**Kick-off: continuous rotation hobby servo**

People who build small robots at home want one unit that drives a wheel, leg or winch and plugs straight into a servo output. Position servos stop at the end of their travel. We need a servo that turns endlessly in both directions. We plan 20,000 a year.

**Must fit**
- Panel cut-out 41 x 20.5 mm in plate up to 3 mm thick, with the lead already attached.
- Four screws up to M4 on a 10 x 48.8 mm pattern. The output axis stands 10.2 mm from the pattern's centre, toward the lead end.
- At most 30 mm deep behind the mounting face and 22 mm high in front of it, horn included.
- Output with the standard 25-tooth, 5.9 mm servo spline. Supply a horn that takes M3 or 4-40 screws.
- Three-way plug for 0.64 mm pins at 2.54 mm pitch, supply in the middle, on at least 250 mm of free lead.

**Must do**
- At 6 V: 77 rpm unloaded and 0.67 N m at stall.
- Running load 0.22 N m, which is 1.4 kg hung 16 mm from the axis.
- Carry a wheel directly: 10 N sideways, acting 10 mm beyond the horn.
- Run from 3 to 6 V.
- Stop on a 1.5 ms pulse, run at full speed either way at 1.0 and 2.0 ms, and stop when pulses cease. The owner must be able to correct a creeping stop without opening the case.
- Survive a blocked wheel until the owner notices.
- Weigh no more than 45 g.

**Conditions**
Dry indoor use with household dust. No water rating is needed.

Processes and suppliers are open.

# The design

**What the brief comes down to**

At stall, 0.67 N m on a 16 mm arm is 42 N. The same torque reaches the four mounting screws, 24.9 mm from the pattern's centre, as 0.67 / (4 x 0.0249) = 6.7 N each. The mounting is therefore easy. The hard part is a large reduction inside a 41 x 20.5 mm hole, with a wheel pulling sideways on the shaft.

**Getting 171:1 into a 40 mm case**

1. **An upright motor that fills the width.** I choose a brushed 020 motor, 17.1 mm across and 18 mm long. A well 17.2 mm across leaves walls of about 1.2 mm. Laid across the case, can and shaft would need 18 + 2.8 = 20.8 mm, more than the cut-out. Laid lengthways, it would need a crown, bevel or worm gear to turn the drive upright.

2. **Four spur stages.** The motor turns the idle train at about 13,200 rpm, and 13,200 / 77 = 171. The stages are 11:51, 9:37, 10:36 and 10:25, which give 171.5:1. Three stages would need about 5.6:1 each. In the same width, the last module would fall from 0.65 to about 0.3 mm and more than double the root stress.

3. **A train folded onto two pins.** On separate axes in a row, the centres alone take 3 x 9.2 + 11.375 = 39 mm. With the motor's and the last gear's radii that is 56 mm. I fold the train: the first and third gears share a middle pin, and the second turns directly above the motor. Motor and gears then run from 18.9 mm on one side of the case's centre to 18.8 mm on the other.

4. **A bridge over the motor pinion.** The second gear's pin needs a seat exactly where the motor shaft comes up. The gear deck rises there as a 6.5 mm bridge, open on the side where the first gear meshes. The second gear is hollow, like a hat, and turns over it.

**Teeth sized for stall**

5. **Plastic wheels, unlike materials in each mesh.** The last mesh carries 0.67 N m / 8.125 mm = 82 N. With about 10% lost per stage, the third carries 41 N. The fast first gear is acetal. The second and output gears are PBT-GF30 and the third is PA6-GF30, so no mesh runs a plastic on itself. A steel output gear of the same shape, about 930 mm³, would weigh 7.3 g instead of 1.4 g and take the servo to 46 g.

6. **Thick roots.** The last three stages use a 25 degree pressure angle, which thickens the roots and, with a small profile shift, keeps the 9- and 10-tooth pinions free of undercut. Faces grow from 1.2 to 4.6 mm toward the output. I estimate root stresses at stall of 70 MPa in acetal, 94 in nylon and 102 in PBT, still to be tested. The acetal figure is about that plastic's yield strength, so stall can only be a short overload. A blocked wheel repeats it every 14 s, so these teeth must be strengthened.

**A wheel on the shaft**

7. **Two ball bearings, one inside the gear.** Both are 6 x 10 x 3 mm, with centres 8.6 mm apart. The upper one sits in the top case. The lower one sits in the output gear's underside, on a fixed journal, so the tooth force has a short path into the deck. The 10 N wheel load acts 19.2 mm above the upper bearing's centre and loads it with 10 x (8.6 + 19.2) / 8.6 = 32 N. At the horn's lower face the spline root, 5.4 mm with a 2.2 mm bore, sees 165 N mm / 15 mm³ = 11 MPa.

8. **No sensor on the output.** A position potentiometer would take the lower bearing's place and limit the travel. A 3 mm trimmer on the board sets the neutral instead, through a 2.8 mm hole in the bottom cover.

9. **A metal cross horn.** It is die-cast A380 with four arms and twelve 3.2 mm holes, the outer ones at 16 mm. With 42 N on one outer hole, the arm sees about 17 MPa at its innermost hole.

**A case that keeps gear centres true**

10. **Three tiers.** A case split lengthways would divide every bearing and pin seat. I stack a top case, a middle case with the deck, and a bottom cover. Four 2 x 28 mm screws in the corners clamp them, beside the round motor. PA6-GF30 keeps the pin seats stiff.

11. **Swinging into the panel.** The lead end goes in first, so the far lower edge has a 1.2 mm bevel.

**Motor, board and lead**

The motor gives about 6 mN m at stall after supply losses: 0.006 x 171.5 x 0.66 = 0.68 N m. Its tags solder straight into a 17 x 32.4 mm board, so the lead is the only wiring. It is a flat three-core ribbon, gripped by a soft grommet in the lower seam. The board reads motor current on a shunt. It is to cut the drive for 12 s after 2 s above 0.7 A. A motor blocked at 3 V draws only 1.6 x 3 / 6 = 0.8 A, which a 0.9 A trip would miss. With about 0.1 A for the idle motor, the running load takes 0.1 + 1.5 x 0.22 / 0.67 = 0.59 A and stays below the trip.

The logic is to run at 2.5 V, because a 3 V supply can't feed 3.3 V. I choose a regulator that needs at most 0.1 V above its output, a controller that works down to 1.8 V and bridge transistors that switch fully at 2.5 V. The model still has the 0.9 A trip and 3.3 V logic.

**Making, at 20,000 a year**

- Case parts, four gears and grommet: injection moulded. Walls are drafted, and gears are moulded to size, with the wheel's teeth and the bore or bearing seat in the same mould half.
- Pin gates on the first, third and output gears: sunk in wells, so their stubs touch nothing.
- Motor pinion: turned and hobbed brass.
- Horn: die cast, drilled, broached and painted.
- Label: die-cut PET. Board: FR4, reflowed.
- Bought: motor, bearings, hardened 1.5 mm pins, trimmer, screws, lead and plug.
- Closer limits where play opens the meshes: gear bores 1.53 to 1.595 mm, journals 5.91 to 5.99 mm.

**Assembly and service**

1. Press both pins into the empty middle case.
2. Press the pinion on the motor. Push the motor up onto its peg and glue the can's side.
3. Draw the lead through the grommet and solder it to the board. Fit them and solder the motor tags.
4. Grease and fit the first gear, the second, the output gear with its lower bearing, then the third.
5. Press the upper bearing into the top case and lower the case over shaft and pins.
6. Fit the bottom cover and four screws.
7. Send 1.5 ms pulses and trim until the motor rests.
8. Fit label, horn and horn screw.

With the horn off, four screws open the case to reach the gears. The motor is glued and stays with the middle case.

**Check against the brief**

- Volume: met; the moulded, cast and hobbed parts suit 20,000 a year, about 10 an hour over 2,000 working hours, which one-cavity moulds exceed.
- Cut-out: the case's foot is 40.4 x 20.0 mm and fits. Swinging it through 3 mm plate needs an estimated 40.9 mm, so that is to be tested; if it binds, the bevel must grow.
- Screw pattern and output position: met, with 4.4 mm holes on 10 x 48.8 mm and the axis 10.2 mm off centre.
- Depth and height: met, 26.6 of 30 mm and 19.7 of 22 mm.
- Spline and horn screws: met, with 25 teeth at 5.9 mm and 3.2 mm holes.
- Endless turning: met; the output gear has no stop tab or sensor.
- Plug and lead: met, with about 275 mm free.
- Mass: met, 40 of 45 g.
- 77 rpm and 0.67 N m: calculated, to be tested. At 4.8 V expect 61 rpm and 0.53 N m.
- Running load: root stress is a third of that at stall. Tooth fatigue, wear and motor heat are to be tested.
- Wheel load: not shown. The 11 MPa leaves out torque, 670 / 30 = 22 MPa of shear at stall, the spline's notches and fatigue. These must be worked out for the PBT shaft; the whole joint is to be tested.
- 3 to 6 V supply: to be tested. At 3 V a sudden reversal can draw 1.6 A through about 0.1 ohm of lead and plug. With the regulator's 0.1 V, that leaves 3 - 0.16 - 0.1 = 2.74 V for the 2.5 V logic.
- Pulse control and stopping without pulses: to be tested; they depend on firmware.
- Neutral correction: the trimmer can be reached from outside; its effect depends on firmware and is to be tested.
- Blocked wheel: missed in a hard jam, otherwise to be tested. A cool motor trips the 0.7 A cut-out down to 6 x 0.7 / 1.6 = 2.6 V. A hot one draws less when blocked, and running loads above about 0.27 N m may trip it too; both are to be tested. At 3 V, windings about 37 °C warmer already draw only 0.7 A, so the controller must also sense whether the motor turns. There is no slip clutch, so a hard jam at full speed can strip teeth. Before gears and case are released, the train needs one that holds at 0.67 N m and slips before they break, with stronger teeth to leave room between the two; both may cost height and mass. The model doesn't yet include these changes: it still has the weaker teeth and no slip clutch.
- Indoor dust: to be tested. The seams are lapped, but the trimmer hole stays open and needs a removable plug.

Weak spots still open:
- The second gear's pin has only 0.75 mm of bearing length in the top case, under a 0.3 mm skin. Pressure and creep there must be worked out, or the pad raised for a longer pin and a deeper socket.
- At the wide end of their limits, the bearing seats lose their press and only trap the rings. The limits must narrow, or the rings be glued.

design.py (build123d, millimetres) builds the pieces and their assembly, and ends with product, the parts list, where each made piece names the folder of its shop programs. Its other words: bodies: what moves as one, the first standing still; joins: how the copies of a body hold; joints: a tree, each at 0 in the pose drawn; holds_by: the pair that keeps a setting, or hand, or load; couples: gears, screws, belts and cables; cables: drawn only; order: each copy with the way it comes from, and how far; show: about six seconds of the product at work; yearly: how many are made in a year; spec: the ratings, loads, sizes and flows of such a product; drives: what moves each axis; tools: tool points with their payload; tolerances: datums, sizes and fits that matter, by piece. Part 1 of 2:

FILE: design.py
"""Standard-size continuous rotation servo with an aluminium cross horn.

The case pieces are built where they stand: z up from the bottom cover, y along the case, the lead at +y.
"""
import math

from build123d import *


# Case, in plan
CASE_W, CASE_L, CASE_R = 19.6, 40.0, 1.5  # at the upper seam; the draft brings the foot to 20 x 40.4
DRAFT, STEP_DRAFT, LIP_DRAFT = 0.5, 1.0, 2.0
WALL, TOP_WALL, MID_WALL, ROOF = 1.0, 0.9, 1.0, 1.0
LAP, RIM, LAP_PLAY = 0.6, 0.4, 0.08  # lapped seams: height, outer rim, play a side
SCREW_X, SCREW_Y, POST_R = 7.7, 18.0, 2.0  # case screws and their corner posts
SCREW_D, SCREW_L, SCREW_HOLE, SCREW_PILOT = 2.0, 28, 2.2, 1.7
HEAD_ROOM_R, HEAD_ROOM_H = 2.2, 1.8  # corner notches for the screw heads
PILOT_ROOM, MID_POST_R = 1.0, 2.1  # beyond a screw's tip; the middle case's posts
LEAD_IN, INSIDE_R, CORNER_R = 0.3, 0.3, 1.0
HEEL = 1.2  # bevel under the far end, which swings into a 41 x 20.5 servo cut-out after the lead

# Case, heights
COVER_H = 2.8
DECK_Z, DECK_T = 23.0, 1.1
DECK_RIB_W, DECK_RIB_H = 0.9, 2.5  # under the output's pedestal
FOOT_SEAM, TOP_SEAM = COVER_H - LAP, DECK_Z + LAP
EAR_Z, EAR_T = 26.6, 2.5
SHOULDER_Z, DOME_Z, PAD_Z, BOSS_Z = 33.2, 36.6, 37.0, 39.5

# Ears: the standard servo pattern
EAR_SPAN, EAR_W, EAR_R = 53.8, 18.5, 1.8
EAR_HOLE, EAR_PITCH_X, EAR_PITCH_Y, EAR_SLOT = 4.4, 10.0, 48.8, 2.7
RIB_W, RIB_R, RIB_INSET = 1.5, 0.2, 0.1
RIB_ROOT_H, RIB_TIP_H = 2.0, 0.3

# Top of the case
DOME_R, SADDLE_W, BOSS_D, ARC_R, ARC_Y = 9.4, 17.5, 12.8, 5.9, -10.0
PAD_W, PAD_FRONT, PAD_BACK, PAD_R = 17.9, -1.1, -13.5, 1.5
PIP_D, PIP_H = 4.1, 0.1  # the small boss over the middle pin
EDGE_R, STEP_R, BLEND_R = 0.5, 0.3, 0.2
LABEL_W, LABEL_L, LABEL_T, LABEL_Y = 15.7, 10.0, 0.1, -7.2
LABEL_SINK, LABEL_MARGIN = LABEL_T, 0.2  # the label lies flush

# Gear train: module, pinion teeth, wheel teeth, profile shift of the pinion, pressure angle, centre distance
PIN_SPAN, OUT_SPAN = 9.2, 11.375
STAGE_1 = (0.3, 11, 51, 0.35, 20, PIN_SPAN)
STAGE_2 = (0.4, 9, 37, 0.2, 25, PIN_SPAN)  # 25 degrees thickens the roots of the loaded stages, and keeps their pinions from undercut
STAGE_3 = (0.4, 10, 36, 0.15, 25, PIN_SPAN)
STAGE_4 = (0.65, 10, 25, 0.25, 25, OUT_SPAN)
BACKLASH, TIP_CLEARANCE = 0.07, 0.25  # taken off the wheels; in modules
OUT_Y = 10.2
MID_Y = OUT_Y - OUT_SPAN
FAR_Y = MID_Y - PIN_SPAN

# Gear stack: where each gear's underside stands, and its heights
HUB_GAP, END_PLAY = 0.05, 0.15  # under each gear's hub, and over the top gear of each pin
G1_FACE, G2_FACE, G3_FACE, G4_FACE = 1.2, 1.5, 3.3, 4.6
DECK_GAP, G1_GAP, G2_GAP, G4_GAP = 0.3, 0.55, 0.45, 0.4  # over the deck and each wheel: more than float and rock take up, so only hubs touch
G1_Z = DECK_Z + DECK_GAP
G2_Z = G1_Z + G1_FACE + G1_GAP
G3_Z = G4_Z = G2_Z + G2_FACE + G2_GAP
STACK_TOP = G4_Z + G4_FACE + G4_GAP + G3_FACE
G1_H, G2_H, G3_H = G3_Z - HUB_GAP - G1_Z, STACK_TOP - G2_Z, STACK_TOP - G3_Z
PINION_Z, PINION_H, PINION_BORE = DECK_Z + 0.1, 1.6, 1.45
G1_HUB_D, G1_HUB_H, G1_RECESS_D, G1_RECESS_H = 2.6, 0.2, 4.2, 0.4
G2_HUB_D, G2_HUB_Z = 3.6, 3.95
DRUM_D, DRUM_BORE, DRUM_H, DRUM_DEPTH = 8.9, 7.0, 6.55, 5.35
G3_DISH_D, G3_DISH_H, G4_CORE_D = 9.4, 1.8, 3.4
GATES, GATE_WELL_D, GATE_WELL_H = 3, 1.1, 0.4  # the pin gates are sunk in wells, so their stubs touch nothing
G1_GATE_R, G3_GATE_R = 3.4, 1.75

# Gear pins: DIN 5402 needle rollers, pressed into the middle case and steadied by the top case
PIN_D, LONG_PIN_L, LONG_PIN_Z, SHORT_PIN_L, SHORT_PIN_Z = 1.5, 13.8, DECK_Z - DECK_T, 9.8, 26.7
PIN_SEAT, PIN_SOCKET, GEAR_BORE = 1.485, 1.53, 1.55  # light press fit, push fit, running fit
LONG_PIN_ROOM, SHORT_PIN_ROOM = 0.2, 0.1  # over each pin at its longest; the rollers are h13 in length
PIN_BOSS_D, TOP_BOSS_D, THRUST_BOSS_D, PIN_FUNNEL = 3.6, 4.2, 3.0, 0.5
HOOD_D, HOOD_BORE, HOOD_ROOF, HOOD_GAP, HOOD_BOSS_D = 6.5, 4.75, 25.0, 0.2, 3.9  # the bridge that carries the short pin over the motor pinion

# Output shaft: an MR106 ball bearing above the gear and one in its underside
BEARING_BORE, BEARING_OD, BEARING_W, BEARING_Z, LOW_BEARING_Z = 6.0, 10.0, 3.0, DOME_Z - ROOF, G4_Z
INNER_RING_D, OUTER_RING_D, RING_BREAK, BEARING_RELIEF = 7.2, 8.8, 0.1, 0.2
BEARING_SEAT, LOW_BEARING_SEAT, JOURNAL_D = 9.96, 9.98, 5.98  # the outer rings are pressed in, lightly under the teeth; the journals are a push fit, so the case closes without force
SHAFT_FLOAT, SHOULDER_D, SHAFT_HOLE, JOURNAL_CORE_D = 0.15, 7.0, 7.2, 3.8
JOURNAL_TOP = LOW_BEARING_Z + BEARING_W - BEARING_RELIEF
SPLINE_TEETH, SPLINE_OD, SPLINE_ROOT, SPLINE_PLAY = 25, 5.9, 5.4, 0.05  # the standard 25T servo spline, a push fit
SPLINE_Z, SHAFT_TOP, SPLINE_NOSE, SPLINE_CORE_D, SOCKET_BORE = 39.2, 43.1, 0.6, 5.3, 5.4

# Limits, under and over the diameter, of the moulded bores and seats whose play opens the meshes
BORE_LIMITS, NOSE_LIMITS, JOURNAL_LIMITS = [-0.02, 0.045], [-0.02, 0.055], [-0.07, 0.01]
RING_LIMITS, LOW_RING_LIMITS = [-0.02, 0.075], [0, 0.095]  # the seat under the teeth is never tighter than drawn

# Horn
HORN_HOLES, HORN_HOLE_D = (6.7, 11.3, 16.0), 3.2  # clear M3 and 4-40 screws
HORN_TIP_R, HORN_TAPER, HORN_NOTCH_R, HORN_BREAK = 3.1, 3.5, 1.2, 0.15
HORN_RECESS_D, HORN_TURN = 6.1, 1
HORN_Z, HORN_H, HORN_T = 39.8, 6.5, 2.8
HORN_HUB_D, HORN_RECESS_H, HORN_BORE, HORN_DRAFT = 9.0, 2.2, 2.8, 2  # the screw's head lies flush
SOCKET_H, RELIEF_D, RELIEF_W = SHAFT_TOP - HORN_Z, 6.2, 0.6  # the broach runs out in the relief groove, where its chips break off
HORN_SCREW_D, HORN_SCREW_L, HORN_SCREW_PILOT, HORN_SCREW_TURN = 2.6, 10, 2.2, 20

# Motor, 020 size
MOTOR_D, MOTOR_L, MOTOR_SHAFT, MOTOR_SHAFT_L = 17.1, 18.0, 1.5, 2.8
MOTOR_NOSE_D, MOTOR_NOSE_H, MOTOR_TAIL_D, MOTOR_TAIL_H = 4.7, 1.0, 4.6, 1.2
ARMATURE_D, ARMATURE_L, ARMATURE_SLOT, COMMUTATOR_D, AIR_GAP, MOTOR_VENT_D = 11.5, 9.5, 1.0, 3.2, 0.4, 1.6
TAG_X, TAG_W, TAG_T, TAG_L = 6.0, 1.4, 0.3, 1.9
MOTOR_EDGE_R, MOTOR_FACE_T, MOTOR_CAP_T, UNIT_PLAY = 1.0, 1.0, 2.0, 0.05
MOTOR_Z, WELL_PLAY, WELL_WALL, WELL_WRAP = DECK_Z - DECK_T, 0.1, 1.35, 2.5
PEG_Y, PEG_HOLE, PEG_D, PEG_H = -5.2, 1.6, 1.55, 0.9  # a peg under the deck enters the odd hole in the motor's face: it clocks the tags and takes the torque

# Potentiometer: a TC33X trimmer on the board sets the neutral, through a hole in the cover
POT_W, POT_L, POT_H, POT_SHAFT_D, POT_ROTOR_D, POT_ROTOR_H = 3.6, 3.8, 0.6, 1.2, 3.0, 0.6
POT_SLOT_W, POT_SLOT_L, POT_SLOT_H = 0.5, 2.2, 0.4
POT_X, POT_Y, TRIM_HOLE = -5.4, 12.2, 2.8

# Board, parts side toward the cover
BOARD_W, BOARD_FRONT, BOARD_BACK, BOARD_T, BOARD_CORNER = 17.0, 16.8, -15.6, 0.8, 3.0
BOARD_NOTCH_W, BOARD_NOTCH_Y, BOARD_NOTCH_R = 6.4, 13.8, 1.0
BOARD_ROOM = 1.0  # between the cover's corner pads and the middle case's ledge
BOARD_TOP = COVER_H + BOARD_ROOM
PARTS_Z = BOARD_TOP - BOARD_T
TAIL_HOLE, TAG_HOLE = 5.0, 1.7
LEAD_PAD_PITCH, LEAD_PAD_Y, LEAD_HOLE = 2.0, 11.6, 0.9

# Lead, grommet and plug
WIRE_D = 1.5
LEAD_Z = 3.0
NECK_W, NECK_H, GROMMET_SQUEEZE, LEAD_GRIP = 6.2, 3.2, 0.15, 0.1
FLANGE_W, FLANGE_H, FLANGE_T = 8.0, 3.8, 0.9
SLEEVE_W, SLEEVE_H, SLEEVE_L, SLEEVE_TAPER = 6.8, 3.6, 3.4, 3
PLUG_W, PLUG_L, PLUG_H, PLUG_PITCH = 7.9, 14.0, 2.6, 2.54  # three-way JR servo plug
CRIMP_W, CRIMP_L, SOCKET_W, SOCKET_L, LATCH_W, LATCH_L, LATCH_H = 1.6, 3.0, 0.9, 6.0, 1.4, 3.0, 0.3
LEAD_SWEEP = [(0.5, 28.8, 2.9, 14), (2.0, 32.7, 2.7, 38), (4.6, 36.2, 2.5, 60), (8.2, 39.3, 2.3, 76), (13.0, 42.1, 2.3, 85), (19.0, 44.5, 2.3, 90)]  # x, y, z, twist
COIL_AT, COIL_R, COIL_PITCH, COIL_START, COIL_TURNS = (20.0, 66.0), 20.5, 2.4, -60, 1.75
COIL_END = COIL_START + 360 * COIL_TURNS
PLUG_TURN = COIL_END + 270

UPRIGHT = (Align.CENTER, Align.CENTER, Align.MIN)
DOWNWARD = (Align.CENTER, Align.CENTER, Align.MAX)


def lean(height, angle=DRAFT):
    """How far a drafted wall leans over a height."""
    return height * math.tan(math.radians(angle))


def level(z):
    return Plane.XY.offset(z)


def hanging(z):
    """A sketch plane whose extrusions go down; y keeps its sense."""
    return Plane((0, 0, z), x_dir=(-1, 0, 0), z_dir=(0, 0, -1))


def drafted(sketch, height, angle):
    """An extrusion whose sides lean in from the sketch by a draft angle."""
    with BuildPart() as prism:
        extrude(sketch, amount=height)
        draft([f for f in prism.faces() if abs(f.normal_at().Z) < 0.01], Plane(sketch.faces()[0]), angle)
    return prism.part


def rim_at(builder, z):
    """The outer edges of the level faces at a height."""
    return [e for f in builder.faces().filter_by(Plane.XY) if abs(f.center().Z - z) < 1e-4 for e in f.outer_wire().edges()]


def circles_at(builder, z, d):
    """The round edges of one diameter at a height."""
    return [e for e in builder.edges().filter_by(GeomType.CIRCLE) if abs(e.arc_center.Z - z) < 1e-4 and abs(2 * e.radius - d) < 0.02]


def case_outline(grown):
    """The plan of the case, grown or shrunk by so much a side."""
    with BuildSketch() as outline:
        RectangleRounded(CASE_W + 2 * grown, CASE_L + 2 * grown, CASE_R + grown)
    return outline.sketch


def room_outline(grown, post_r):
    """The plan inside the walls, less the four corner posts."""
    with BuildSketch() as outline:
        Rectangle(CASE_W + 2 * grown, CASE_L + 2 * grown)
        with GridLocations(2 * (SCREW_X + post_r), 2 * (SCREW_Y + post_r), 2, 2):
            RectangleRounded(4 * post_r, 4 * post_r, post_r, mode=Mode.SUBTRACT)
        fillet([v for v in outline.vertices() if abs(v.X) > CASE_W / 2 + grown - 0.01 or abs(v.Y) > CASE_L / 2 + grown - 0.01], EDGE_R)
    return outline.sketch


def polar(r, angle):
    return (r * math.cos(angle), r * math.sin(angle))


def involute(angle):
    return math.tan(angle) - angle


def gear_outline(module, teeth, pressure_angle, thickness, tip_r, root_r):
    """Involute teeth, so thick on the pitch circle; each root is one round, tangent to both flanks. One tooth points along +x."""
    alpha, step = math.radians(pressure_angle), 2 * math.pi / teeth
    base_r = module * teeth / 2 * math.cos(alpha)

    def roll(r):
        return math.acos(min(base_r / r, 1))

    def half(r):
        return thickness / (module * teeth) + involute(alpha) - involute(roll(r))

    foot_r = root_r
    for _ in range(30):  # where the round leaves the flank
        gap = step / 2 - half(foot_r)
        foot_r += root_r - foot_r * (math.cos(roll(foot_r)) - math.sin(gap)) / math.cos(gap + roll(foot_r))
    start_r = max(base_r, foot_r)
    radii = [start_r + (tip_r - start_r) * k for k in (0, 0.05, 0.2, 0.4, 0.6, 0.8, 1)]
    with BuildSketch() as outline:
        with BuildLine():
            for at in (k * step for k in range(teeth)):
                for side in (-1, 1):
                    Spline([polar(r, at + side * half(r)) for r in radii], tangents=[polar(1, at + side * (half(r) - roll(r))) for r in (start_r, tip_r)])
                    if start_r > foot_r:
                        Line(polar(foot_r, at + side * half(start_r)), polar(start_r, at + side * half(start_r)))
                ThreePointArc(polar(tip_r, at - half(tip_r)), polar(tip_r, at), polar(tip_r, at + half(tip_r)))
                ThreePointArc(polar(foot_r, at + half(start_r)), polar(root_r, at + step / 2), polar(foot_r, at + step - half(start_r)))
        make_face()
    return outline.sketch


def pinion_tip_r(stage):
    return stage[0] * (stage[1] / 2 + stage[3] + 1)


def wheel_tip_r(stage):
    """The teeth work two modules deep."""
    return stage[5] - pinion_tip_r(stage) + 2 * stage[0]


def pinion_tooth(stage):
    return stage[0] * (math.pi / 2 + 2 * stage[3] * math.tan(math.radians(stage[4])))


def pinion_outline(stage):
    module, teeth, _, _, pressure_angle, centres = stage
    return gear_outline(module, teeth, pressure_angle, pinion_tooth(stage), pinion_tip_r(stage), centres - wheel_tip_r(stage) - TIP_CLEARANCE * module)


def wheel_outline(stage):
    """The wheel's teeth fill the pinion's gaps at the centre distance, less the backlash."""
    module, pinion_teeth, teeth, _, pressure_angle, centres = stage
    alpha, across = math.radians(pressure_angle), module * (pinion_teeth + teeth)
    working = math.acos(across / 2 * math.cos(alpha) / centres)
    thickness = math.pi * module - pinion_tooth(stage) + across * (involute(working) - involute(alpha)) - BACKLASH
    return gear_outline(module, teeth, pressure_angle, thickness, wheel_tip_r(stage), centres - pinion_tip_r(stage) - TIP_CLEARANCE * module)


def spline_points(play=0.0):
    """Corners of the 25T serration, with so much play on the diameter."""
    step = 2 * math.pi / SPLINE_TEETH
    corners = ((SPLINE_ROOT, -0.42), (SPLINE_OD, -0.1), (SPLINE_OD, 0.1), (SPLINE_ROOT, 0.42))
    return [polar((d + play) / 2, (k + part) * step) for k in range(SPLINE_TEETH) for d, part in corners]


def bearing_room(seat_d):
    """The hollow for an outer ring, open downward at z = 0: a lead-in, a full seat, and a shoulder that touches that ring only."""
    seat_r = seat_d / 2
    with BuildPart() as room:
        with BuildSketch(Plane.XZ):
            Polygon((0, 0), (seat_r + LEAD_IN, 0), (seat_r, LEAD_IN), (seat_r, BEARING_W), (OUTER_RING_D / 2, BEARING_W),
                    (OUTER_RING_D / 2 - BEARING_RELIEF, BEARING_W + BEARING_RELIEF), (0, BEARING_W + BEARING_RELIEF), align=None)
        revolve(axis=Axis.Z)
    return room.part


def top_room():
    """All that is hollow in the top case: gear room, bearing seat, pin sockets and screw pilots."""
    ceiling, dome_ceiling, back = SHOULDER_Z - ROOF, DOME_Z - ROOF, PAD_BACK + WALL
    mid_socket_z, far_socket_z = STACK_TOP - G3_DISH_H + END_PLAY, STACK_TOP + END_PLAY
    seat = bearing_room(BEARING_SEAT)
    with BuildPart() as room:
        add(drafted(level(DECK_Z) * room_outline(-TOP_WALL, POST_R), ceiling - DECK_Z, DRAFT))
        fillet(rim_at(room, ceiling), INSIDE_R)
        with BuildSketch(level(ceiling), mode=Mode.PRIVATE) as vault:  # one ceiling under dome, saddle and arc step, clear of all teeth
            with Locations((0, OUT_Y)):
                Circle(DOME_R - WALL)
            with Locations((0, (OUT_Y + back) / 2)):
                RectangleRounded(SADDLE_W - 2 * TOP_WALL, OUT_Y - back, CORNER_R)
            with Locations((0, ARC_Y)):
                Circle(ARC_R - WALL)
        add(drafted(vault.sketch, dome_ceiling - ceiling, STEP_DRAFT))
        for y, z, d in ((MID_Y, mid_socket_z, TOP_BOSS_D), (FAR_Y, far_socket_z, THRUST_BOSS_D)):  # thrust bosses, inside the gears' roots
            with BuildSketch(hanging(dome_ceiling)):
                with Locations((0, y)):
                    Circle(d / 2)
            extrude(amount=dome_ceiling - z, taper=LIP_DRAFT, mode=Mode.SUBTRACT)
        with Locations((0, OUT_Y, BEARING_Z)):  # upper bearing's seat and the shaft's hole
            add(seat)
            Cylinder(SHAFT_HOLE / 2, BOSS_Z - BEARING_Z, align=UPRIGHT)
        # The shaft leads the case on, then the long pin's funnel, then the short pin's; both sockets are blind, and shut the pins in
        for y, z, top, funnel in ((MID_Y, mid_socket_z, LONG_PIN_Z + LONG_PIN_L + LONG_PIN_ROOM, PIN_FUNNEL),
                                  (FAR_Y, far_socket_z, SHORT_PIN_Z + SHORT_PIN_L + SHORT_PIN_ROOM, LEAD_IN / 2)):
            with Locations((0, y, z)):
                Cylinder(PIN_SOCKET / 2, top - z, align=UPRIGHT)
                Cone(PIN_SOCKET / 2 + funnel, PIN_SOCKET / 2, funnel, align=UPRIGHT)
        pilot_depth = HEAD_ROOM_H + SCREW_L + PILOT_ROOM - DECK_Z
        with Locations((0, 0, DECK_Z)), GridLocations(2 * SCREW_X, 2 * SCREW_Y, 2, 2):  # screw pilots
            Cone(SCREW_PILOT / 2 + lean(pilot_depth) / 2, SCREW_PILOT / 2 - lean(pilot_depth) / 2, pilot_depth, align=UPRIGHT)
            Cone(SCREW_D / 2, SCREW_PILOT / 2, LEAD_IN, align=UPRIGHT)
    return room.part


def make_top_case():
    ear_top, widest = EAR_Z + EAR_T, lean(EAR_Z - TOP_SEAM)
    with BuildPart() as case:
        add(drafted(level(EAR_Z) * case_outline(widest), SHOULDER_Z - EAR_Z, STEP_DRAFT))
        fillet(rim_at(case, SHOULDER_Z), EDGE_R)
        add(drafted(hanging(EAR_Z) * case_outline(widest), EAR_Z - TOP_SEAM, DRAFT))
        add(drafted(hanging(TOP_SEAM) * case_outline(-RIM - LAP_PLAY), LAP, LIP_DRAFT))
        with BuildSketch(level(EAR_Z), mode=Mode.PRIVATE) as ears:  # ears
            RectangleRounded(EAR_W, EAR_SPAN, EAR_R)
            with GridLocations(EAR_PITCH_X, EAR_PITCH_Y, 2, 2):
                Circle(EAR_HOLE / 2, mode=Mode.SUBTRACT)
            with GridLocations(EAR_PITCH_X, EAR_SPAN, 2, 2):
                Rectangle(EAR_SLOT, EAR_SPAN - EAR_PITCH_Y, mode=Mode.SUBTRACT)
            fillet([v for v in ears.vertices() if abs(abs(abs(v.X) - EAR_PITCH_X / 2) - EAR_SLOT / 2) < 0.01], BLEND_R)
        add(drafted(ears.sketch, EAR_T, STEP_DRAFT))
        tip, root = EAR_SPAN / 2 - RIB_INSET, CASE_L / 2 - 2 * RIB_INSET
        with BuildSketch(Plane.YZ):  # a sloping rib on each ear
            Polygon((-tip, ear_top), (tip, ear_top), (tip, ear_top + RIB_TIP_H), (root, ear_top + RIB_ROOT_H),
                    (-root, ear_top + RIB_ROOT_H), (-tip, ear_top + RIB_TIP_H), align=None)
        extrude(amount=RIB_W / 2, both=True)
        fillet([e for e in case.edges().filter_by(GeomType.LINE) if abs(abs(e.center().X) - RIB_W / 2) < 0.01 and e.center().Z > ear_top + RIB_TIP_H and e.length > EAR_T], RIB_R)
        with BuildSketch(Plane.XZ):  # blends at the ribs' feet
            with Locations((0, ear_top)):
                Rectangle(RIB_W + 2 * BLEND_R, BLEND_R, align=(Align.CENTER, Align.MIN))
            with Locations((0, ear_top + BLEND_R)), GridLocations(RIB_W + 2 * BLEND_R, 0, 2, 1):
                Circle(BLEND_R, mode=Mode.SUBTRACT)
        extrude(amount=tip - RIB_R, both=True)
        foot = SHOULDER_Z - EDGE_R
        with BuildSketch(level(foot), mode=Mode.PRIVATE) as dome:  # dome over the output gear, and the saddle behind it
            with Locations((0, OUT_Y)):
                Circle(DOME_R)
            with Locations((0, (OUT_Y + LABEL_Y) / 2)):
                Rectangle(SADDLE_W, OUT_Y - LABEL_Y)
            fillet([v for v in dome.vertices() if abs(abs(v.X) - SADDLE_W / 2) < 0.01], PAD_R)
        add(drafted(dome.sketch, DOME_Z - foot, STEP_DRAFT))
        fillet(rim_at(case, DOME_Z), STEP_R)
        with BuildSketch(level(SHOULDER_Z)):  # arc step over the far pin
            with Locations((0, ARC_Y)):
                Circle(ARC_R)
            split(bisect_by=Plane.XZ.offset(-ARC_Y), keep=Keep.TOP)
        extrude(amount=DOME_Z - SHOULDER_Z, taper=STEP_DRAFT)
        fillet([e for e in rim_at(case, DOME_Z) if e.geom_type == GeomType.CIRCLE and e.center().Y < ARC_Y], STEP_R)
        with BuildSketch(level(SHOULDER_Z)) as pad:  # label pad
            with Locations((0, (PAD_FRONT + PAD_BACK) / 2)):
                Rectangle(PAD_W, PAD_FRONT - PAD_BACK)
            fillet(pad.vertices().group_by(Axis.Y)[0], PAD_R)
        extrude(amount=PAD_Z - SHOULDER_Z, taper=STEP_DRAFT)
        fillet(rim_at(case, PAD_Z), STEP_R)
        with BuildSketch(level(DOME_Z)):  # boss over the middle pin
            with Locations((0, MID_Y)):
                Circle(PIP_D / 2)
        extrude(amount=PAD_Z + PIP_H - DOME_Z, taper=LIP_DRAFT)
        fillet(rim_at(case, PAD_Z + PIP_H), PIP_H / 2)
        with BuildSketch(level(DOME_Z)):  # bearing boss
            with Locations((0, OUT_Y)):
                Circle(BOSS_D / 2)
        extrude(amount=BOSS_Z - DOME_Z, taper=STEP_DRAFT)
        fillet(rim_at(case, BOSS_Z) + circles_at(case, DOME_Z, BOSS_D), STEP_R)
        with BuildSketch(level(PAD_Z - LABEL_SINK)):  # label recess
            with Locations((0, LABEL_Y)):
                RectangleRounded(LABEL_W + 2 * LABEL_MARGIN, LABEL_L + 2 * LABEL_MARGIN, STEP_R)
        extrude(amount=WALL, mode=Mode.SUBTRACT)
        add(top_room(), mode=Mode.SUBTRACT)
    return case.part


def middle_room():
    """All that is hollow in the middle case from below: lap, board room, motor well, bay, pinion room and lead notch."""
    at_foot, depth = lean(TOP_SEAM - COVER_H), MOTOR_Z - BOARD_TOP
    well_r = (MOTOR_D + WELL_PLAY) / 2
    walls = room_outline(at_foot - MID_WALL - lean(BOARD_ROOM), MID_POST_R + lean(BOARD_ROOM))
    with BuildPart() as room:
        add(drafted(level(FOOT_SEAM) * case_outline(at_foot - RIM), LAP, LIP_DRAFT))
        add(drafted(level(COVER_H) * room_outline(at_foot - MID_WALL, MID_POST_R), BOARD_ROOM, DRAFT))
        with BuildSketch(level(BOARD_TOP), mode=Mode.PRIVATE) as well:  # motor well, cored out beside the far posts
            add(walls)
            with Locations((0, FAR_Y - WELL_WRAP)):
                Rectangle(2 * CASE_W, CASE_L, align=(Align.CENTER, Align.MIN), mode=Mode.SUBTRACT)
            with Locations((0, FAR_Y)):
                Circle(well_r + lean(depth))
        add(drafted(well.sketch, depth, DRAFT))
        with BuildSketch(level(BOARD_TOP), mode=Mode.PRIVATE) as bay:  # room under the output, behind a curved cross wall
            add(walls)
            with Locations((0, FAR_Y)):
                Circle(well_r + WELL_WALL - lean(depth), mode=Mode.SUBTRACT)
                Rectangle(2 * CASE_W, CASE_L, align=(Align.CENTER, Align.MAX), mode=Mode.SUBTRACT)
            fillet(bay.vertices().group_by(Axis.Y)[0], EDGE_R + lean(depth))
        add(drafted(bay.sketch, depth, DRAFT))
        with BuildSketch(hanging(MOTOR_Z), mode=Mode.PRIVATE) as ribs:  # the pedestal runs on under the deck, tied to the four walls
            with Locations((0, OUT_Y)):
                Circle(JOURNAL_CORE_D / 2 + WALL)
                Rectangle(CASE_W, DECK_RIB_W)
                Rectangle(DECK_RIB_W, 2 * (OUT_Y - FAR_Y - well_r) - WELL_WALL)
        add(drafted(ribs.sketch, DECK_RIB_H, DRAFT), mode=Mode.SUBTRACT)
        core_h = JOURNAL_TOP - WALL - MOTOR_Z + DECK_RIB_H
        with Locations((0, OUT_Y, MOTOR_Z - DECK_RIB_H)):  # core of the pedestal, blind to keep grease off the board
            Cone(JOURNAL_CORE_D / 2, JOURNAL_CORE_D / 2 - lean(core_h), core_h, align=UPRIGHT)
        with Locations((0, FAR_Y + PEG_Y, MOTOR_Z)):  # the motor's peg and its lead-in
            Cylinder(PEG_D / 2, PEG_H - LEAD_IN, align=DOWNWARD, mode=Mode.SUBTRACT)
            with Locations((0, 0, LEAD_IN - PEG_H)):
                Cone(PEG_D / 2 - LEAD_IN, PEG_D / 2, LEAD_IN, align=DOWNWARD, mode=Mode.SUBTRACT)
        with Locations((0, FAR_Y, MOTOR_Z)):  # pinion room; its mouth centres the motor's nose
            Cone(HOOD_BORE / 2, HOOD_BORE / 2 - lean(HOOD_ROOF - MOTOR_Z), HOOD_ROOF - MOTOR_Z, align=UPRIGHT)
        with BuildSketch(Plane.XZ.offset(-CASE_L / 2 - WALL)):  # upper half of the grommet's notch
            with Locations((0, LEAD_Z - NECK_H / 2)):
                RectangleRounded(NECK_W, 2 * NECK_H, EDGE_R)
        extrude(amount=2 * WALL + MID_WALL)
        split(bisect_by=level(FOOT_SEAM), keep=Keep.TOP)
    return room.part


def make_middle_case():
    height = TOP_SEAM - FOOT_SEAM
    hood_top, mid_seat_top, far_seat_top = HOOD_ROOF + WALL, G1_Z + G1_RECESS_H - HUB_GAP, G2_Z + G2_HUB_Z - HUB_GAP
    with BuildPart() as case:
        add(drafted(level(FOOT_SEAM) * case_outline(lean(height)), height, DRAFT))
        add(drafted(hanging(TOP_SEAM) * case_outline(-RIM), LAP, LIP_DRAFT), mode=Mode.SUBTRACT)
        for d, top in ((HOOD_D, hood_top), (HOOD_BOSS_D, far_seat_top)):  # bridge over the pinion, with the short pin's boss
            with BuildSketch(level(DECK_Z)):
                with Locations((0, FAR_Y)):
                    Circle(d / 2)
            extrude(amount=top - DECK_Z, taper=STEP_DRAFT)
        with BuildSketch(level(DECK_Z)):  # pedestal and journal of the lower bearing; the pedestal touches the inner ring only
            with Locations((0, OUT_Y)):
                Circle(INNER_RING_D / 2)
        extrude(amount=LOW_BEARING_Z - DECK_Z, taper=STEP_DRAFT)
        with Locations((0, OUT_Y, LOW_BEARING_Z)):
            Cylinder(JOURNAL_D / 2, JOURNAL_TOP - LOW_BEARING_Z, align=UPRIGHT)
        chamfer(circles_at(case, JOURNAL_TOP, JOURNAL_D), LEAD_IN)
        fillet(circles_at(case, DECK_Z, INNER_RING_D), EDGE_R)
        clear_r = wheel_tip_r(STAGE_1) + HOOD_GAP
        with Locations((0, MID_Y, DECK_Z)):  # the first gear reaches into the bridge and passes the pedestal
            Cone(clear_r, clear_r + lean(far_seat_top - DECK_Z), far_seat_top - DECK_Z, align=UPRIGHT, mode=Mode.SUBTRACT)
        with BuildSketch(level(DECK_Z)):  # boss for the long pin
            with Locations((0, MID_Y)):
                Circle(PIN_BOSS_D / 2)
        extrude(amount=mid_seat_top - DECK_Z, taper=LIP_DRAFT)
        fillet(circles_at(case, DECK_Z, PIN_BOSS_D), BLEND_R)
        add(middle_room(), mode=Mode.SUBTRACT)
        for y, floor, top in ((MID_Y, LONG_PIN_Z, mid_seat_top), (FAR_Y, SHORT_PIN_Z, far_seat_top)):  # pin seats; the long pin stands on the cross wall
            with Locations((0, y, top)):
                Cylinder(PIN_SEAT / 2, top - floor, align=DOWNWARD, mode=Mode.SUBTRACT)
                Cone(PIN_SEAT / 2, PIN_SEAT / 2 + LEAD_IN / 2, LEAD_IN / 2, align=DOWNWARD, mode=Mode.SUBTRACT)
        half = (DECK_Z - COVER_H) / 2
        with Locations((0, 0, COVER_H + half)), GridLocations(2 * SCREW_X, 2 * SCREW_Y, 2, 2):  # screw holes, cored from both ends
            Cone(SCREW_HOLE / 2, SCREW_HOLE / 2 + lean(half), half, align=UPRIGHT, mode=Mode.SUBTRACT)
            Cone(SCREW_HOLE / 2 + lean(half), SCREW_HOLE / 2, half, align=DOWNWARD, mode=Mode.SUBTRACT)
    return case.part


def heel(y, z, size):
    """A wedge across the case, with its square corner at the far end."""
    with BuildPart() as wedge:
        with BuildSketch(Plane.YZ):
            Polygon((y - size, z), (y + size, z), (y - size, z + 2 * size), align=None)
        extrude(amount=CASE_W, both=True)
    return wedge.part


def cover_room():
    """The hollow of the bottom cover, with the trimmer's hole and the lower half of the grommet's notch."""
    at_foot = lean(TOP_SEAM - FOOT_SEAM)
    with BuildPart() as room:
        add(drafted(hanging(COVER_H) * room_outline(at_foot - MID_WALL, HEAD_ROOM_R + WALL), COVER_H - WALL, STEP_DRAFT))
        fillet(rim_at(room, WALL), INSIDE_R / 2)
        add(heel(MID_WALL - CASE_L / 2 - at_foot, WALL, HEEL / 2), mode=Mode.SUBTRACT)
        with Locations((POT_X, POT_Y)):
            Cylinder(TRIM_HOLE / 2, WALL, align=UPRIGHT)
        with BuildSketch(Plane.XZ.offset(-CASE_L / 2 - WALL)):
            with Locations((0, LEAD_Z + NECK_H / 2)):
                RectangleRounded(NECK_W, 2 * NECK_H, EDGE_R)
        extrude(amount=2 * WALL + MID_WALL)
    return room.part


def make_bottom_cover():
    at_foot = lean(TOP_SEAM - FOOT_SEAM)
    with BuildPart() as cover:
        add(drafted(hanging(FOOT_SEAM) * case_outline(at_foot), FOOT_SEAM, STEP_DRAFT))
        fillet(rim_at(cover, 0), EDGE_R)
        add(heel(-CASE_L / 2 - at_foot, 0, HEEL), mode=Mode.SUBTRACT)
        add(drafted(level(FOOT_SEAM) * case_outline(at_foot - RIM - LAP_PLAY), LAP, LIP_DRAFT))
        with BuildSketch(mode=Mode.PRIVATE) as notch:  # corner notches for the screw heads
            RectangleRounded(4 * HEAD_ROOM_R, 4 * HEAD_ROOM_R, HEAD_ROOM_R)
        with GridLocations(2 * (SCREW_X + HEAD_ROOM_R), 2 * (SCREW_Y + HEAD_ROOM_R), 2, 2):
            add(drafted(notch.sketch, HEAD_ROOM_H, STEP_DRAFT), mode=Mode.SUBTRACT)
        with GridLocations(2 * SCREW_X, 2 * SCREW_Y, 2, 2):
            Hole(SCREW_HOLE / 2)
        add(cover_room(), mode=Mode.SUBTRACT)
    return cover.part


def make_motor_pinion():
    with BuildPart() as pinion:
        extrude(pinion_outline(STAGE_1), amount=PINION_H)
        Hole(PINION_BORE / 2)
        chamfer(circles_at(pinion, 0, PINION_BORE), LEAD_IN / 2)
    return pinion.part


def make_first_gear():
    with BuildPart() as gear:
        extrude(wheel_outline(STAGE_1), amount=G1_FACE)
        extrude(level(G1_FACE) * pinion_outline(STAGE_2), amount=G1_H - G1_HUB_H - G1_FACE)
        with Locations((0, 0, G1_H)):  # the third gear stands on this hub, clear of the teeth
            Cylinder(G1_HUB_D / 2, G1_HUB_H, align=DOWNWARD)
        with BuildSketch():  # recess over the pin's boss
            Circle(G1_RECESS_D / 2)
        extrude(amount=G1_RECESS_H, taper=LIP_DRAFT, mode=Mode.SUBTRACT)
        with BuildSketch():  # gate wells
            with PolarLocations(G1_GATE_R, GATES):
                Circle(GATE_WELL_D / 2)
        extrude(amount=GATE_WELL_H, taper=LIP_DRAFT, mode=Mode.SUBTRACT)
        Hole(GEAR_BORE / 2)
        chamfer(circles_at(gear, G1_RECESS_H, GEAR_BORE), LEAD_IN / 2)
    return gear.part


def make_second_gear():
    with BuildPart() as gear:
        extrude(wheel_outline(STAGE_2), amount=G2_FACE)
        with BuildSketch(level(G2_FACE)):  # the drum covers the bridge
            Circle(DRUM_D / 2)
        extrude(amount=DRUM_H - G2_FACE, taper=STEP_DRAFT)
        fillet(rim_at(gear, DRUM_H) + circles_at(gear, G2_FACE, DRUM_D), EDGE_R)
        extrude(level(DRUM_H) * pinion_outline(STAGE_3), amount=G2_H - DRUM_H)
        with BuildSketch():
            Circle(DRUM_BORE / 2)
        extrude(amount=DRUM_DEPTH, taper=STEP_DRAFT, mode=Mode.SUBTRACT)
        fillet(rim_at(gear, DRUM_DEPTH), STEP_R)
        with BuildSketch(hanging(DRUM_DEPTH)):  # the hub lengthens the bore toward the wheel
            Circle(G2_HUB_D / 2)
        extrude(amount=DRUM_DEPTH - G2_HUB_Z, taper=LIP_DRAFT)
        fillet(circles_at(gear, DRUM_DEPTH, G2_HUB_D), INSIDE_R)
        Hole(GEAR_BORE / 2)
        chamfer(circles_at(gear, G2_HUB_Z, GEAR_BORE), LEAD_IN / 2)
    return gear.part


def make_third_gear():
    with BuildPart() as gear:
        extrude(pinion_outline(STAGE_4), amount=G3_H - G3_FACE)
        extrude(level(G3_H - G3_FACE) * wheel_outline(STAGE_3), amount=G3_FACE)
        with BuildSketch(hanging(G3_H)):  # the dish evens the walls and takes the top case's boss
            Circle(G3_DISH_D / 2)
        extrude(amount=G3_DISH_H, taper=LIP_DRAFT, mode=Mode.SUBTRACT)
        fillet(rim_at(gear, G3_H - G3_DISH_H), EDGE_R)
        with BuildSketch():  # gate wells
            with PolarLocations(G3_GATE_R, GATES):
                Circle(GATE_WELL_D / 2)
        extrude(amount=GATE_WELL_H, taper=LIP_DRAFT, mode=Mode.SUBTRACT)
        Hole(GEAR_BORE / 2)
        chamfer(circles_at(gear, 0, GEAR_BORE), LEAD_IN / 2)
    return gear.part


def make_output_gear():
    """It has no stop tab and no socket for a position sensor, so it turns without end."""
    shoulder, spline, top = BEARING_Z - SHAFT_FLOAT - G4_Z, SPLINE_Z - G4_Z, SHAFT_TOP - G4_Z
    journal_r, spline_r, core_r, nose = JOURNAL_D / 2, SPLINE_OD / 2, SPLINE_CORE_D / 2, top - SPLINE_NOSE
    floor, core_top = BEARING_W + BEARING_RELIEF, shoulder - WALL
    seat = bearing_room(LOW_BEARING_SEAT)
    with BuildPart() as gear:
        extrude(wheel_outline(STAGE_4), amount=G4_FACE)
        with BuildSketch(Plane.XZ):  # shoulder, upper bearing's journal with its lead-in, spline and nose
            Polygon((0, G4_FACE), (SHOULDER_D / 2 + INSIDE_R, G4_FACE), (SHOULDER_D / 2 + lean(shoulder - G4_FACE, STEP_DRAFT), G4_FACE + INSIDE_R),
                    (SHOULDER_D / 2, shoulder), (journal_r, shoulder), (journal_r, spline - LEAD_IN), (spline_r, spline), (spline_r, nose),
                    (core_r, nose), (core_r, top - LEAD_IN), (core_r - LEAD_IN, top), (0, top), align=None)
        revolve(axis=Axis.Z)
        with BuildSketch(level(spline)):  # the grooves of the spline
            with PolarLocations(0, SPLINE_TEETH):
                Polygon(polar(SPLINE_OD, math.pi / SPLINE_TEETH), *spline_points()[5:1:-1], align=None)
        extrude(amount=nose - spline, mode=Mode.SUBTRACT)
        with BuildSketch(level(nose)):  # gate wells across the nose; the horn seats on the lands between them
            with PolarLocations(SPLINE_OD / 2, GATES):
                Rectangle(SPLINE_OD, GATE_WELL_D)
        extrude(amount=SPLINE_NOSE, mode=Mode.SUBTRACT)
        add(seat, mode=Mode.SUBTRACT)
        with BuildSketch(Plane.XZ):  # core, and the horn screw's pilot
            Polygon((0, 0), (G4_CORE_D / 2 + EDGE_R, 0), (G4_CORE_D / 2 + EDGE_R, floor), (G4_CORE_D / 2, floor + EDGE_R),
                    (G4_CORE_D / 2 - lean(core_top, STEP_DRAFT), core_top), (HORN_SCREW_PILOT / 2, shoulder),
                    (HORN_SCREW_PILOT / 2, top - LEAD_IN), (HORN_SCREW_D / 2, top), (0, top), align=None)
        revolve(axis=Axis.Z, mode=Mode.SUBTRACT)
    return gear.part


def horn_outline():
    """Four tapered arms on the diagonals."""
    taper, reach = math.radians(HORN_TAPER), HORN_HOLES[-1]
    root = HORN_TIP_R / math.cos(taper) + reach * math.tan(taper)
    x, y = reach + HORN_TIP_R * math.sin(taper), HORN_TIP_R * math.cos(taper)
    with BuildSketch() as outline:
        with PolarLocations(0, 4, start_angle=45):
            Polygon((0, -root), (x, -y), (x, y), (0, root), align=None)
        with PolarLocations(reach, 4, start_angle=45):
            Circle(HORN_TIP_R)
        fillet(outline.vertices().sort_by_distance((0, 0, 0))[:4], HORN_NOTCH_R)
    return outline.sketch


def horn_blank():
    """The outside of the horn: arms and hub."""
    with BuildPart() as horn:
        add(drafted(level(HORN_H - HORN_T) * horn_outline(), HORN_T, STEP_DRAFT))
        chamfer(rim_at(horn, HORN_H), HORN_BREAK)
        with BuildSketch(hanging(HORN_H - HORN_T), mode=Mode.PRIVATE) as hub:
            Circle(HORN_HUB_D / 2)
        add(drafted(hub.sketch, HORN_H - HORN_T, HORN_DRAFT))
        chamfer(rim_at(horn, 0), LEAD_IN)
        fillet(circles_at(horn, HORN_H - HORN_T, HORN_HUB_D), EDGE_R)
    return horn.part


def make_horn():
    with BuildPart() as horn:
        add(horn_blank())
        with Locations((0, 0, HORN_H)):
            CounterBoreHole(HORN_BORE / 2, HORN_RECESS_D / 2, HORN_RECESS_H)
            for radius in HORN_HOLES:
                with PolarLocations(radius, 4, start_angle=45):
                    Hole(HORN_HOLE_D / 2)
        chamfer(circles_at(horn, HORN_H, HORN_HOLE_D) + circles_at(horn, HORN_H, HORN_RECESS_D), HORN_BREAK)
        Cylinder(SOCKET_BORE / 2, SOCKET_H, align=UPRIGHT, mode=Mode.SUBTRACT)
        Cone(SOCKET_BORE / 2 + LEAD_IN, SOCKET_BORE / 2, LEAD_IN, align=UPRIGHT, mode=Mode.SUBTRACT)
        with Locations((0, 0, SOCKET_H)):
            Cylinder(RELIEF_D / 2, RELIEF_W, align=DOWNWARD, mode=Mode.SUBTRACT)
        with BuildSketch():  # 25T servo spline
            Polygon(*spline_points(SPLINE_PLAY), align=None)
        extrude(amount=SOCKET_H - RELIEF_W, mode=Mode.SUBTRACT)
    return horn.part


def make_label():
    with BuildPart() as label:
        with BuildSketch():
            Rectangle(LABEL_W, LABEL_L)
        extrude(amount=LABEL_T)
    return label.part


def make_grommet():
    """Its origin is the middle of the lead, in the outer face of the case."""
    with BuildPart() as grommet:
        with BuildSketch(Plane.XZ):  # neck, squeezed in the notch
            RectangleRounded(NECK_W, NECK_H + 2 * GROMMET_SQUEEZE, EDGE_R)
        extrude(amount=MID_WALL)
        for offset in (-FLANGE_T, MID_WALL):  # a flange each side of the wall
            with BuildSketch(Plane.XZ.offset(offset)):
                RectangleRounded(FLANGE_W, FLANGE_H, EDGE_R)
            extrude(amount=FLANGE_T)
        with BuildSketch(Plane((0, FLANGE_T, 0), x_dir=(1, 0, 0), z_dir=(0, 1, 0))):  # sleeve
            RectangleRounded(SLEEVE_W, SLEEVE_H, CORNER_R)
        extrude(amount=SLEEVE_L, taper=SLEEVE_TAPER)
        with BuildSketch(Plane.XZ):  # the slot grips the lead
            SlotOverall(3 * WIRE_D - 2 * LEAD_GRIP, WIRE_D - 2 * LEAD_GRIP)
        extrude(amount=FLANGE_T + SLEEVE_L, both=True, mode=Mode.SUBTRACT)
    return grommet.part


def board_outline():
    with BuildSketch() as outline:
        with Locations((0, (BOARD_FRONT + BOARD_BACK) / 2)):
            Rectangle(BOARD_W, BOARD_FRONT - BOARD_BACK)
        chamfer(outline.vertices().group_by(Axis.Y)[-1], BOARD_CORNER)
        with Locations((0, BOARD_FRONT)):  # notch for the lead
            RectangleRounded(BOARD_NOTCH_W, 2 * (BOARD_FRONT - BOARD_NOTCH_Y), BOARD_NOTCH_R, mode=Mode.SUBTRACT)
    return outline.sketch


def make_control_board():
    with BuildPart() as board:
        extrude(board_outline(), amount=BOARD_T)
        with Locations((0, FAR_Y)):
            Hole(TAIL_HOLE / 2)
            with GridLocations(2 * TAG_X, 0, 2, 1):
                Hole(TAG_HOLE / 2)
        with Locations((0, LEAD_PAD_Y)), GridLocations(LEAD_PAD_PITCH, 0, 3, 1):
            Hole(LEAD_HOLE / 2)
    return board.part


def make_motor():
    """Can with its magnets, end cap and tags; the front face is at z = 0."""
    with BuildPart() as motor:
        Cylinder(MOTOR_D / 2, MOTOR_L, align=DOWNWARD)
        fillet(rim_at(motor, 0), MOTOR_EDGE_R)
        chamfer(rim_at(motor, -MOTOR_L), LEAD_IN)
        Cylinder(MOTOR_NOSE_D / 2, MOTOR_NOSE_H, align=UPRIGHT)
        chamfer(rim_at(motor, MOTOR_NOSE_H), LEAD_IN)
        with Locations((0, 0, -MOTOR_FACE_T)):
            Cylinder(ARMATURE_D / 2 + AIR_GAP, MOTOR_L - MOTOR_FACE_T - MOTOR_CAP_T, align=DOWNWARD, mode=Mode.SUBTRACT)
        with PolarLocations(MOTOR_D / 4, 2):  # vent holes
            Cylinder(MOTOR_VENT_D / 2, MOTOR_FACE_T, align=DOWNWARD, mode=Mode.SUBTRACT)
        with Locations((0, PEG_Y)):  # locating hole
            Cylinder(PEG_HOLE / 2, MOTOR_FACE_T, align=DOWNWARD, mode=Mode.SUBTRACT)
        with Locations((0, 0, -MOTOR_L)):
            Cylinder(MOTOR_TAIL_D / 2, MOTOR_TAIL_H, align=DOWNWARD)
            with GridLocations(2 * TAG_X, 0, 2, 1):
                Box(TAG_T, TAG_W, TAG_L, align=DOWNWARD)
            Cylinder((MOTOR_SHAFT + UNIT_PLAY) / 2, MOTOR_L + MOTOR_NOSE_H, align=UPRIGHT, mode=Mode.SUBTRACT)
    return motor.part


def make_motor_rotor():
    """Shaft, three-pole armature and commutator."""
    with BuildPart() as rotor:
        with Locations((0, 0, MOTOR_SHAFT_L)):
            Cylinder(MOTOR_SHAFT / 2, MOTOR_L + MOTOR_SHAFT_L - UNIT_PLAY, align=DOWNWARD)
        chamfer(rim_at(rotor, MOTOR_SHAFT_L), LEAD_IN / 2)
        with Locations((0, 0, -MOTOR_FACE_T - UNIT_PLAY)):
            Cylinder(COMMUTATOR_D / 2, MOTOR_L - MOTOR_FACE_T - MOTOR_CAP_T - 2 * UNIT_PLAY, align=DOWNWARD)
        with BuildSketch(level(-2 * MOTOR_FACE_T)):
            Circle(ARMATURE_D / 2)
            with PolarLocations(ARMATURE_D / 2, 3):
                Rectangle(ARMATURE_D / 2, ARMATURE_SLOT, mode=Mode.SUBTRACT)
        extrude(amount=-ARMATURE_L)
    return rotor.part


def make_potentiometer():
    """The base with its track; its three terminals lie flat under it."""
    with BuildPart() as pot:
        Box(POT_W, POT_L, POT_H, align=UPRIGHT)
        Hole((POT_SHAFT_D + UNIT_PLAY) / 2)
    return pot.part


def make_potentiometer_shaft():
    """The cross-slotted rotor is trimmed until the motor rests at 1.5 ms, and stays there by the wiper's friction."""
    with BuildPart() as shaft:
        with Locations((0, 0, POT_H)):
            Cylinder(POT_SHAFT_D / 2, POT_H - UNIT_PLAY, align=DOWNWARD)
            Cylinder(POT_ROTOR_D / 2, POT_ROTOR_H, align=UPRIGHT)
        with Locations((0, 0, POT_H + POT_ROTOR_H)), PolarLocations(0, 2, angular_range=180):
            Box(POT_SLOT_L, POT_SLOT_W, POT_SLOT_H, align=DOWNWARD, mode=Mode.SUBTRACT)
    return shaft.part

def bearing_ring(bore, outside):
    with BuildPart() as ring:
        with BuildSketch():
            Circle(outside / 2)
            Circle(bore / 2, mode=Mode.SUBTRACT)
        extrude(amount=BEARING_W)
        chamfer(ring.edges().filter_by(GeomType.CIRCLE), RING_BREAK)
    return ring.part


def make_bearing_inner_ring():
    return bearing_ring(BEARING_BORE, INNER_RING_D)


def make_bearing_outer_ring():
    with BuildPart() as ring:
        add(bearing_ring(OUTER_RING_D, BEARING_OD))
        with BuildSketch(level(LEAD_IN)):
            Circle(OUTER_RING_D / 2)
            Circle((INNER_RING_D + UNIT_PLAY) / 2, mode=Mode.SUBTRACT)
        extrude(amount=BEARING_W - 2 * LEAD_IN)
    return ring.part


def gear_pin(length):
    with BuildPart() as pin:
        Cylinder(PIN_D / 2, length, align=UPRIGHT)
        chamfer(pin.edges().filter_by(GeomType.CIRCLE), PIN_D / 10)
    return pin.part


def make_long_pin():
    return gear_pin(LONG_PIN_L)


def make_short_pin():
    return gear_pin(SHORT_PIN_L)


def tapping_screw(d, length):
    """Pan head with a cross recess; the origin is under the head."""
    head_r, side, crown, point = 0.95 * d, 0.38 * d, 0.83 * d, 0.8 * d
    with BuildPart() as screw:
        with BuildSketch(Plane.XZ):
            with BuildLine():
                Polyline((0, crown), (0, -length), (0.1 * d, -length), (d / 2, point - length), (d / 2, 0), (head_r, 0), (head_r, side))
                ThreePointArc((head_r, side), (0.8 * head_r, 0.68 * d), (0.45 * head_r, crown))
                Line((0.45 * head_r, crown), (0, crown))
            make_face()
        revolve(axis=Axis.Z)
        for angle in (0, 90):
            with BuildSketch(Plane.XZ.rotated((0, 0, angle))):
                Polygon((-0.5 * d, crown), (-0.15 * d, 0.25 * d), (0.15 * d, 0.25 * d), (0.5 * d, crown), align=None)
            extrude(amount=0.13 * d, both=True, mode=Mode.SUBTRACT)
        with Locations((0, 0, crown)):
            Cone(0.1 * d, 0.3 * d, crown - 0.25 * d, align=DOWNWARD, mode=Mode.SUBTRACT)
    return screw.part


def make_case_screw():
    return tapping_screw(SCREW_D, SCREW_L)


def make_horn_screw():
    return tapping_screw(HORN_SCREW_D, HORN_SCREW_L)


def make_plug():
    """The wires enter at the origin's end; the sockets for 0.64 square pins open toward +x."""
    with BuildPart() as plug:
        with BuildSketch(Plane.YZ) as section:
            Rectangle(PLUG_W, PLUG_H, align=(Align.CENTER, Align.MIN))
            chamfer(section.vertices().group_by(Axis.Y)[-1], EDGE_R)  # the bevels key the plug
        extrude(amount=PLUG_L)
        with Locations((0, 0, PLUG_H / 2)), GridLocations(0, PLUG_PITCH, 1, 3):
            Box(2 * CRIMP_L, CRIMP_W, CRIMP_W, mode=Mode.SUBTRACT)
            with Locations((PLUG_L, 0)):
                Box(2 * SOCKET_L, SOCKET_W, SOCKET_W, mode=Mode.SUBTRACT)
        with Locations((PLUG_L / 2, 0, PLUG_H)), GridLocations(0, PLUG_PITCH, 1, 3):  # latch windows
            Box(LATCH_L, LATCH_W, 2 * LATCH_H, mode=Mode.SUBTRACT)
    return plug.part


def meshed(turn, teeth, other_teeth, toward):
    """The turn of a gear whose gap meets a tooth of one that stands at turn; toward is the way from that one to this."""
    return toward + 180 + 180 / other_teeth - (turn - toward) * teeth / other_teeth


G3_TURN = meshed(HORN_TURN, STAGE_4[2], STAGE_4[1], -90)
G2_TURN = meshed(G3_TURN, STAGE_3[2], STAGE_3[1], -90)
G1_TURN = meshed(G2_TURN, STAGE_2[2], STAGE_2[1], 90)
PINION_TURN = meshed(G1_TURN, STAGE_1[2], STAGE_1[1], -90)
GROMMET_Y = CASE_L / 2 + lean(TOP_SEAM - LEAD_Z)


def lead_core(side):
    """The way of one core of the flat lead (-1 brown, 0 red, 1 orange) from its hole in the board to its socket in the plug."""
    under_board, on_edge = PARTS_Z - WIRE_D / 2, 1.5 * WIRE_D
    plug, plug_way = Vector(*COIL_AT, PLUG_H / 2), Vector(*polar(1, math.radians(PLUG_TURN)))
    # the middle core's place, the ribbon's twist, and the cores' spacing
    middle = [(Vector(0, LEAD_PAD_Y, under_board), 0, LEAD_PAD_PITCH), (Vector(0, BOARD_NOTCH_Y, under_board), 0, (2 * LEAD_PAD_PITCH + WIRE_D) / 3),
              (Vector(0, GROMMET_Y - MID_WALL - FLANGE_T, LEAD_Z), 0, WIRE_D), (Vector(0, GROMMET_Y + FLANGE_T + SLEEVE_L, LEAD_Z), 0, WIRE_D)]
    middle += [(Vector(x, y, z), twist, WIRE_D) for x, y, z, twist in LEAD_SWEEP]
    for angle in range(COIL_START, round(COIL_END) + 1, 45):
        radius = COIL_R - COIL_PITCH * (angle - COIL_START) / 360
        middle.append((Vector(*COIL_AT, on_edge) + Vector(*polar(radius, math.radians(angle))), 90, WIRE_D))
    curl = plug + Vector(*polar(radius / 2, math.radians(COIL_END)))  # a last half turn lays the ribbon flat and spreads it into the plug
    for part in (0.25, 0.5, 0.75):
        x, y = polar(radius / 2, math.radians(COIL_END + 180 * part))
        twist = 45 * (1 + math.cos(math.pi * part))
        z = PLUG_H / 2 + (on_edge - PLUG_H / 2) * math.sin(math.radians(twist))
        middle.append((Vector(curl.X + x, curl.Y + y, z), twist, WIRE_D + (PLUG_PITCH - WIRE_D) * max(0, 3 * part - 1.5)))
    middle += [(plug, 0, PLUG_PITCH), (plug + plug_way * CRIMP_L, 0, PLUG_PITCH)]

    def headings(points):
        """Straight through the grommet and into the plug, and smooth between."""
        free = [((b - a).normalized() * (c - b).length + (c - b).normalized() * (b - a).length).normalized() for a, b, c in zip(points[3:], points[4:], points[5:-1])]
        return [Vector(0, 1, 0)] * 4 + free + [plug_way] * 2

    core = []
    for (at, twist, pitch), way in zip(middle, headings([place for place, _, _ in middle])):
        flat, upright = polar(side * pitch, math.radians(twist))
        core.append(at + way.cross(Vector(0, 0, 1)).normalized() * flat + Vector(0, 0, upright))
    return [["case", list(at), list(way)] for at, way in zip(core, headings(core))]


if __name__ == "__main__":
    case_screw, inner_ring, outer_ring = make_case_screw(), make_bearing_inner_ring(), make_bearing_outer_ring()
    assembly = Compound(children=[
        Location((0, 0, 0)) * make_middle_case(),  # Middle case-1
        Location((0, 0, 0)) * make_top_case(),  # Top case-1
        Location((0, 0, 0)) * make_bottom_cover(),  # Bottom cover-1
        *[place * Location((0, 0, HEAD_ROOM_H), (180, 0, 0)) * case_screw for place in GridLocations(2 * SCREW_X, 2 * SCREW_Y, 2, 2)],  # Case screw
        Location((0, LABEL_Y, PAD_Z - LABEL_SINK)) * make_label(),  # Label-1
        Location((0, FAR_Y, MOTOR_Z)) * make_motor(),  # Motor-1
        Location((0, FAR_Y, MOTOR_Z), (0, 0, PINION_TURN)) * make_motor_rotor(),  # Motor rotor-1
        Location((0, FAR_Y, PINION_Z), (0, 0, PINION_TURN)) * make_motor_pinion(),  # Motor pinion-1
        Location((0, MID_Y, LONG_PIN_Z)) * make_long_pin(),  # Long pin-1
        Location((0, FAR_Y, SHORT_PIN_Z)) * make_short_pin(),  # Short pin-1
        Location((0, MID_Y, G1_Z), (0, 0, G1_TURN)) * make_first_gear(),  # First gear-1
        Location((0, FAR_Y, G2_Z), (0, 0, G2_TURN)) * make_second_gear(),  # Second gear-1
        Location((0, MID_Y, G3_Z), (0, 0, G3_TURN)) * make_third_gear(),  # Third gear-1
        Location((0, OUT_Y, G4_Z), (0, 0, HORN_TURN)) * make_output_gear(),  # Output gear-1
        Location((0, OUT_Y, BEARING_Z)) * inner_ring,  # Bearing inner ring-1
        Location((0, OUT_Y, BEARING_Z)) * outer_ring,  # Bearing outer ring-1
        Location((0, OUT_Y, LOW_BEARING_Z)) * inner_ring,  # Bearing inner ring-2
        Location((0, OUT_Y, LOW_BEARING_Z)) * outer_ring,  # Bearing outer ring-2
        Location((0, OUT_Y, HORN_Z), (0, 0, HORN_TURN)) * make_horn(),  # Horn-1
        Location((0, OUT_Y, HORN_Z + HORN_H - HORN_RECESS_H), (0, 0, HORN_SCREW_TURN)) * make_horn_screw(),  # Horn screw-1
        Location((POT_X, POT_Y, PARTS_Z), (0, 180, 0)) * make_potentiometer(),  # Potentiometer-1
        Location((POT_X, POT_Y, PARTS_Z), (0, 180, 0)) * make_potentiometer_shaft(),  # Potentiometer shaft-1
        Location((0, 0, BOARD_TOP), (0, 180, 0)) * make_control_board(),  # Control board-1
        Location((0, GROMMET_Y, LEAD_Z)) * make_grommet(),  # Grommet-1
        Location((*COIL_AT, 0), (0, 0, PLUG_TURN)) * make_plug(),  # Plug-1
    ])

MOTOR = "brushed DC motor 020, 17.1 x 18, knurled 1.5 shaft, 6 V, 13500 rpm, 6.2 mN m and 1.65 A at stall"
POTENTIOMETER = "trimmer potentiometer TC33X 5k 0.15 W, 3 mm, surface mount, 260 degrees, cross slot"
BEARING = "ball bearing MR106ZZ 6x10x3"
STALL_TORQUE, RUNNING_TORQUE, SPEED = 0.67, 0.22, 462  # N m and degrees a second, at 6 V
UP, DOWN = [0, 0, 1], [0, 0, -1]
TOOL_X, TOOL_Y = polar(HORN_HOLES[-1], math.radians(45 + HORN_TURN))


def limited(y, z, d, limits):
    """A round seat on a piece's centre line, held to closer limits than the rest of the moulding."""
    return {"at": [0, y, z], "d": d, "size": limits}


product = {
    "name": "Continuous rotation servo",
    "yearly": 20000,
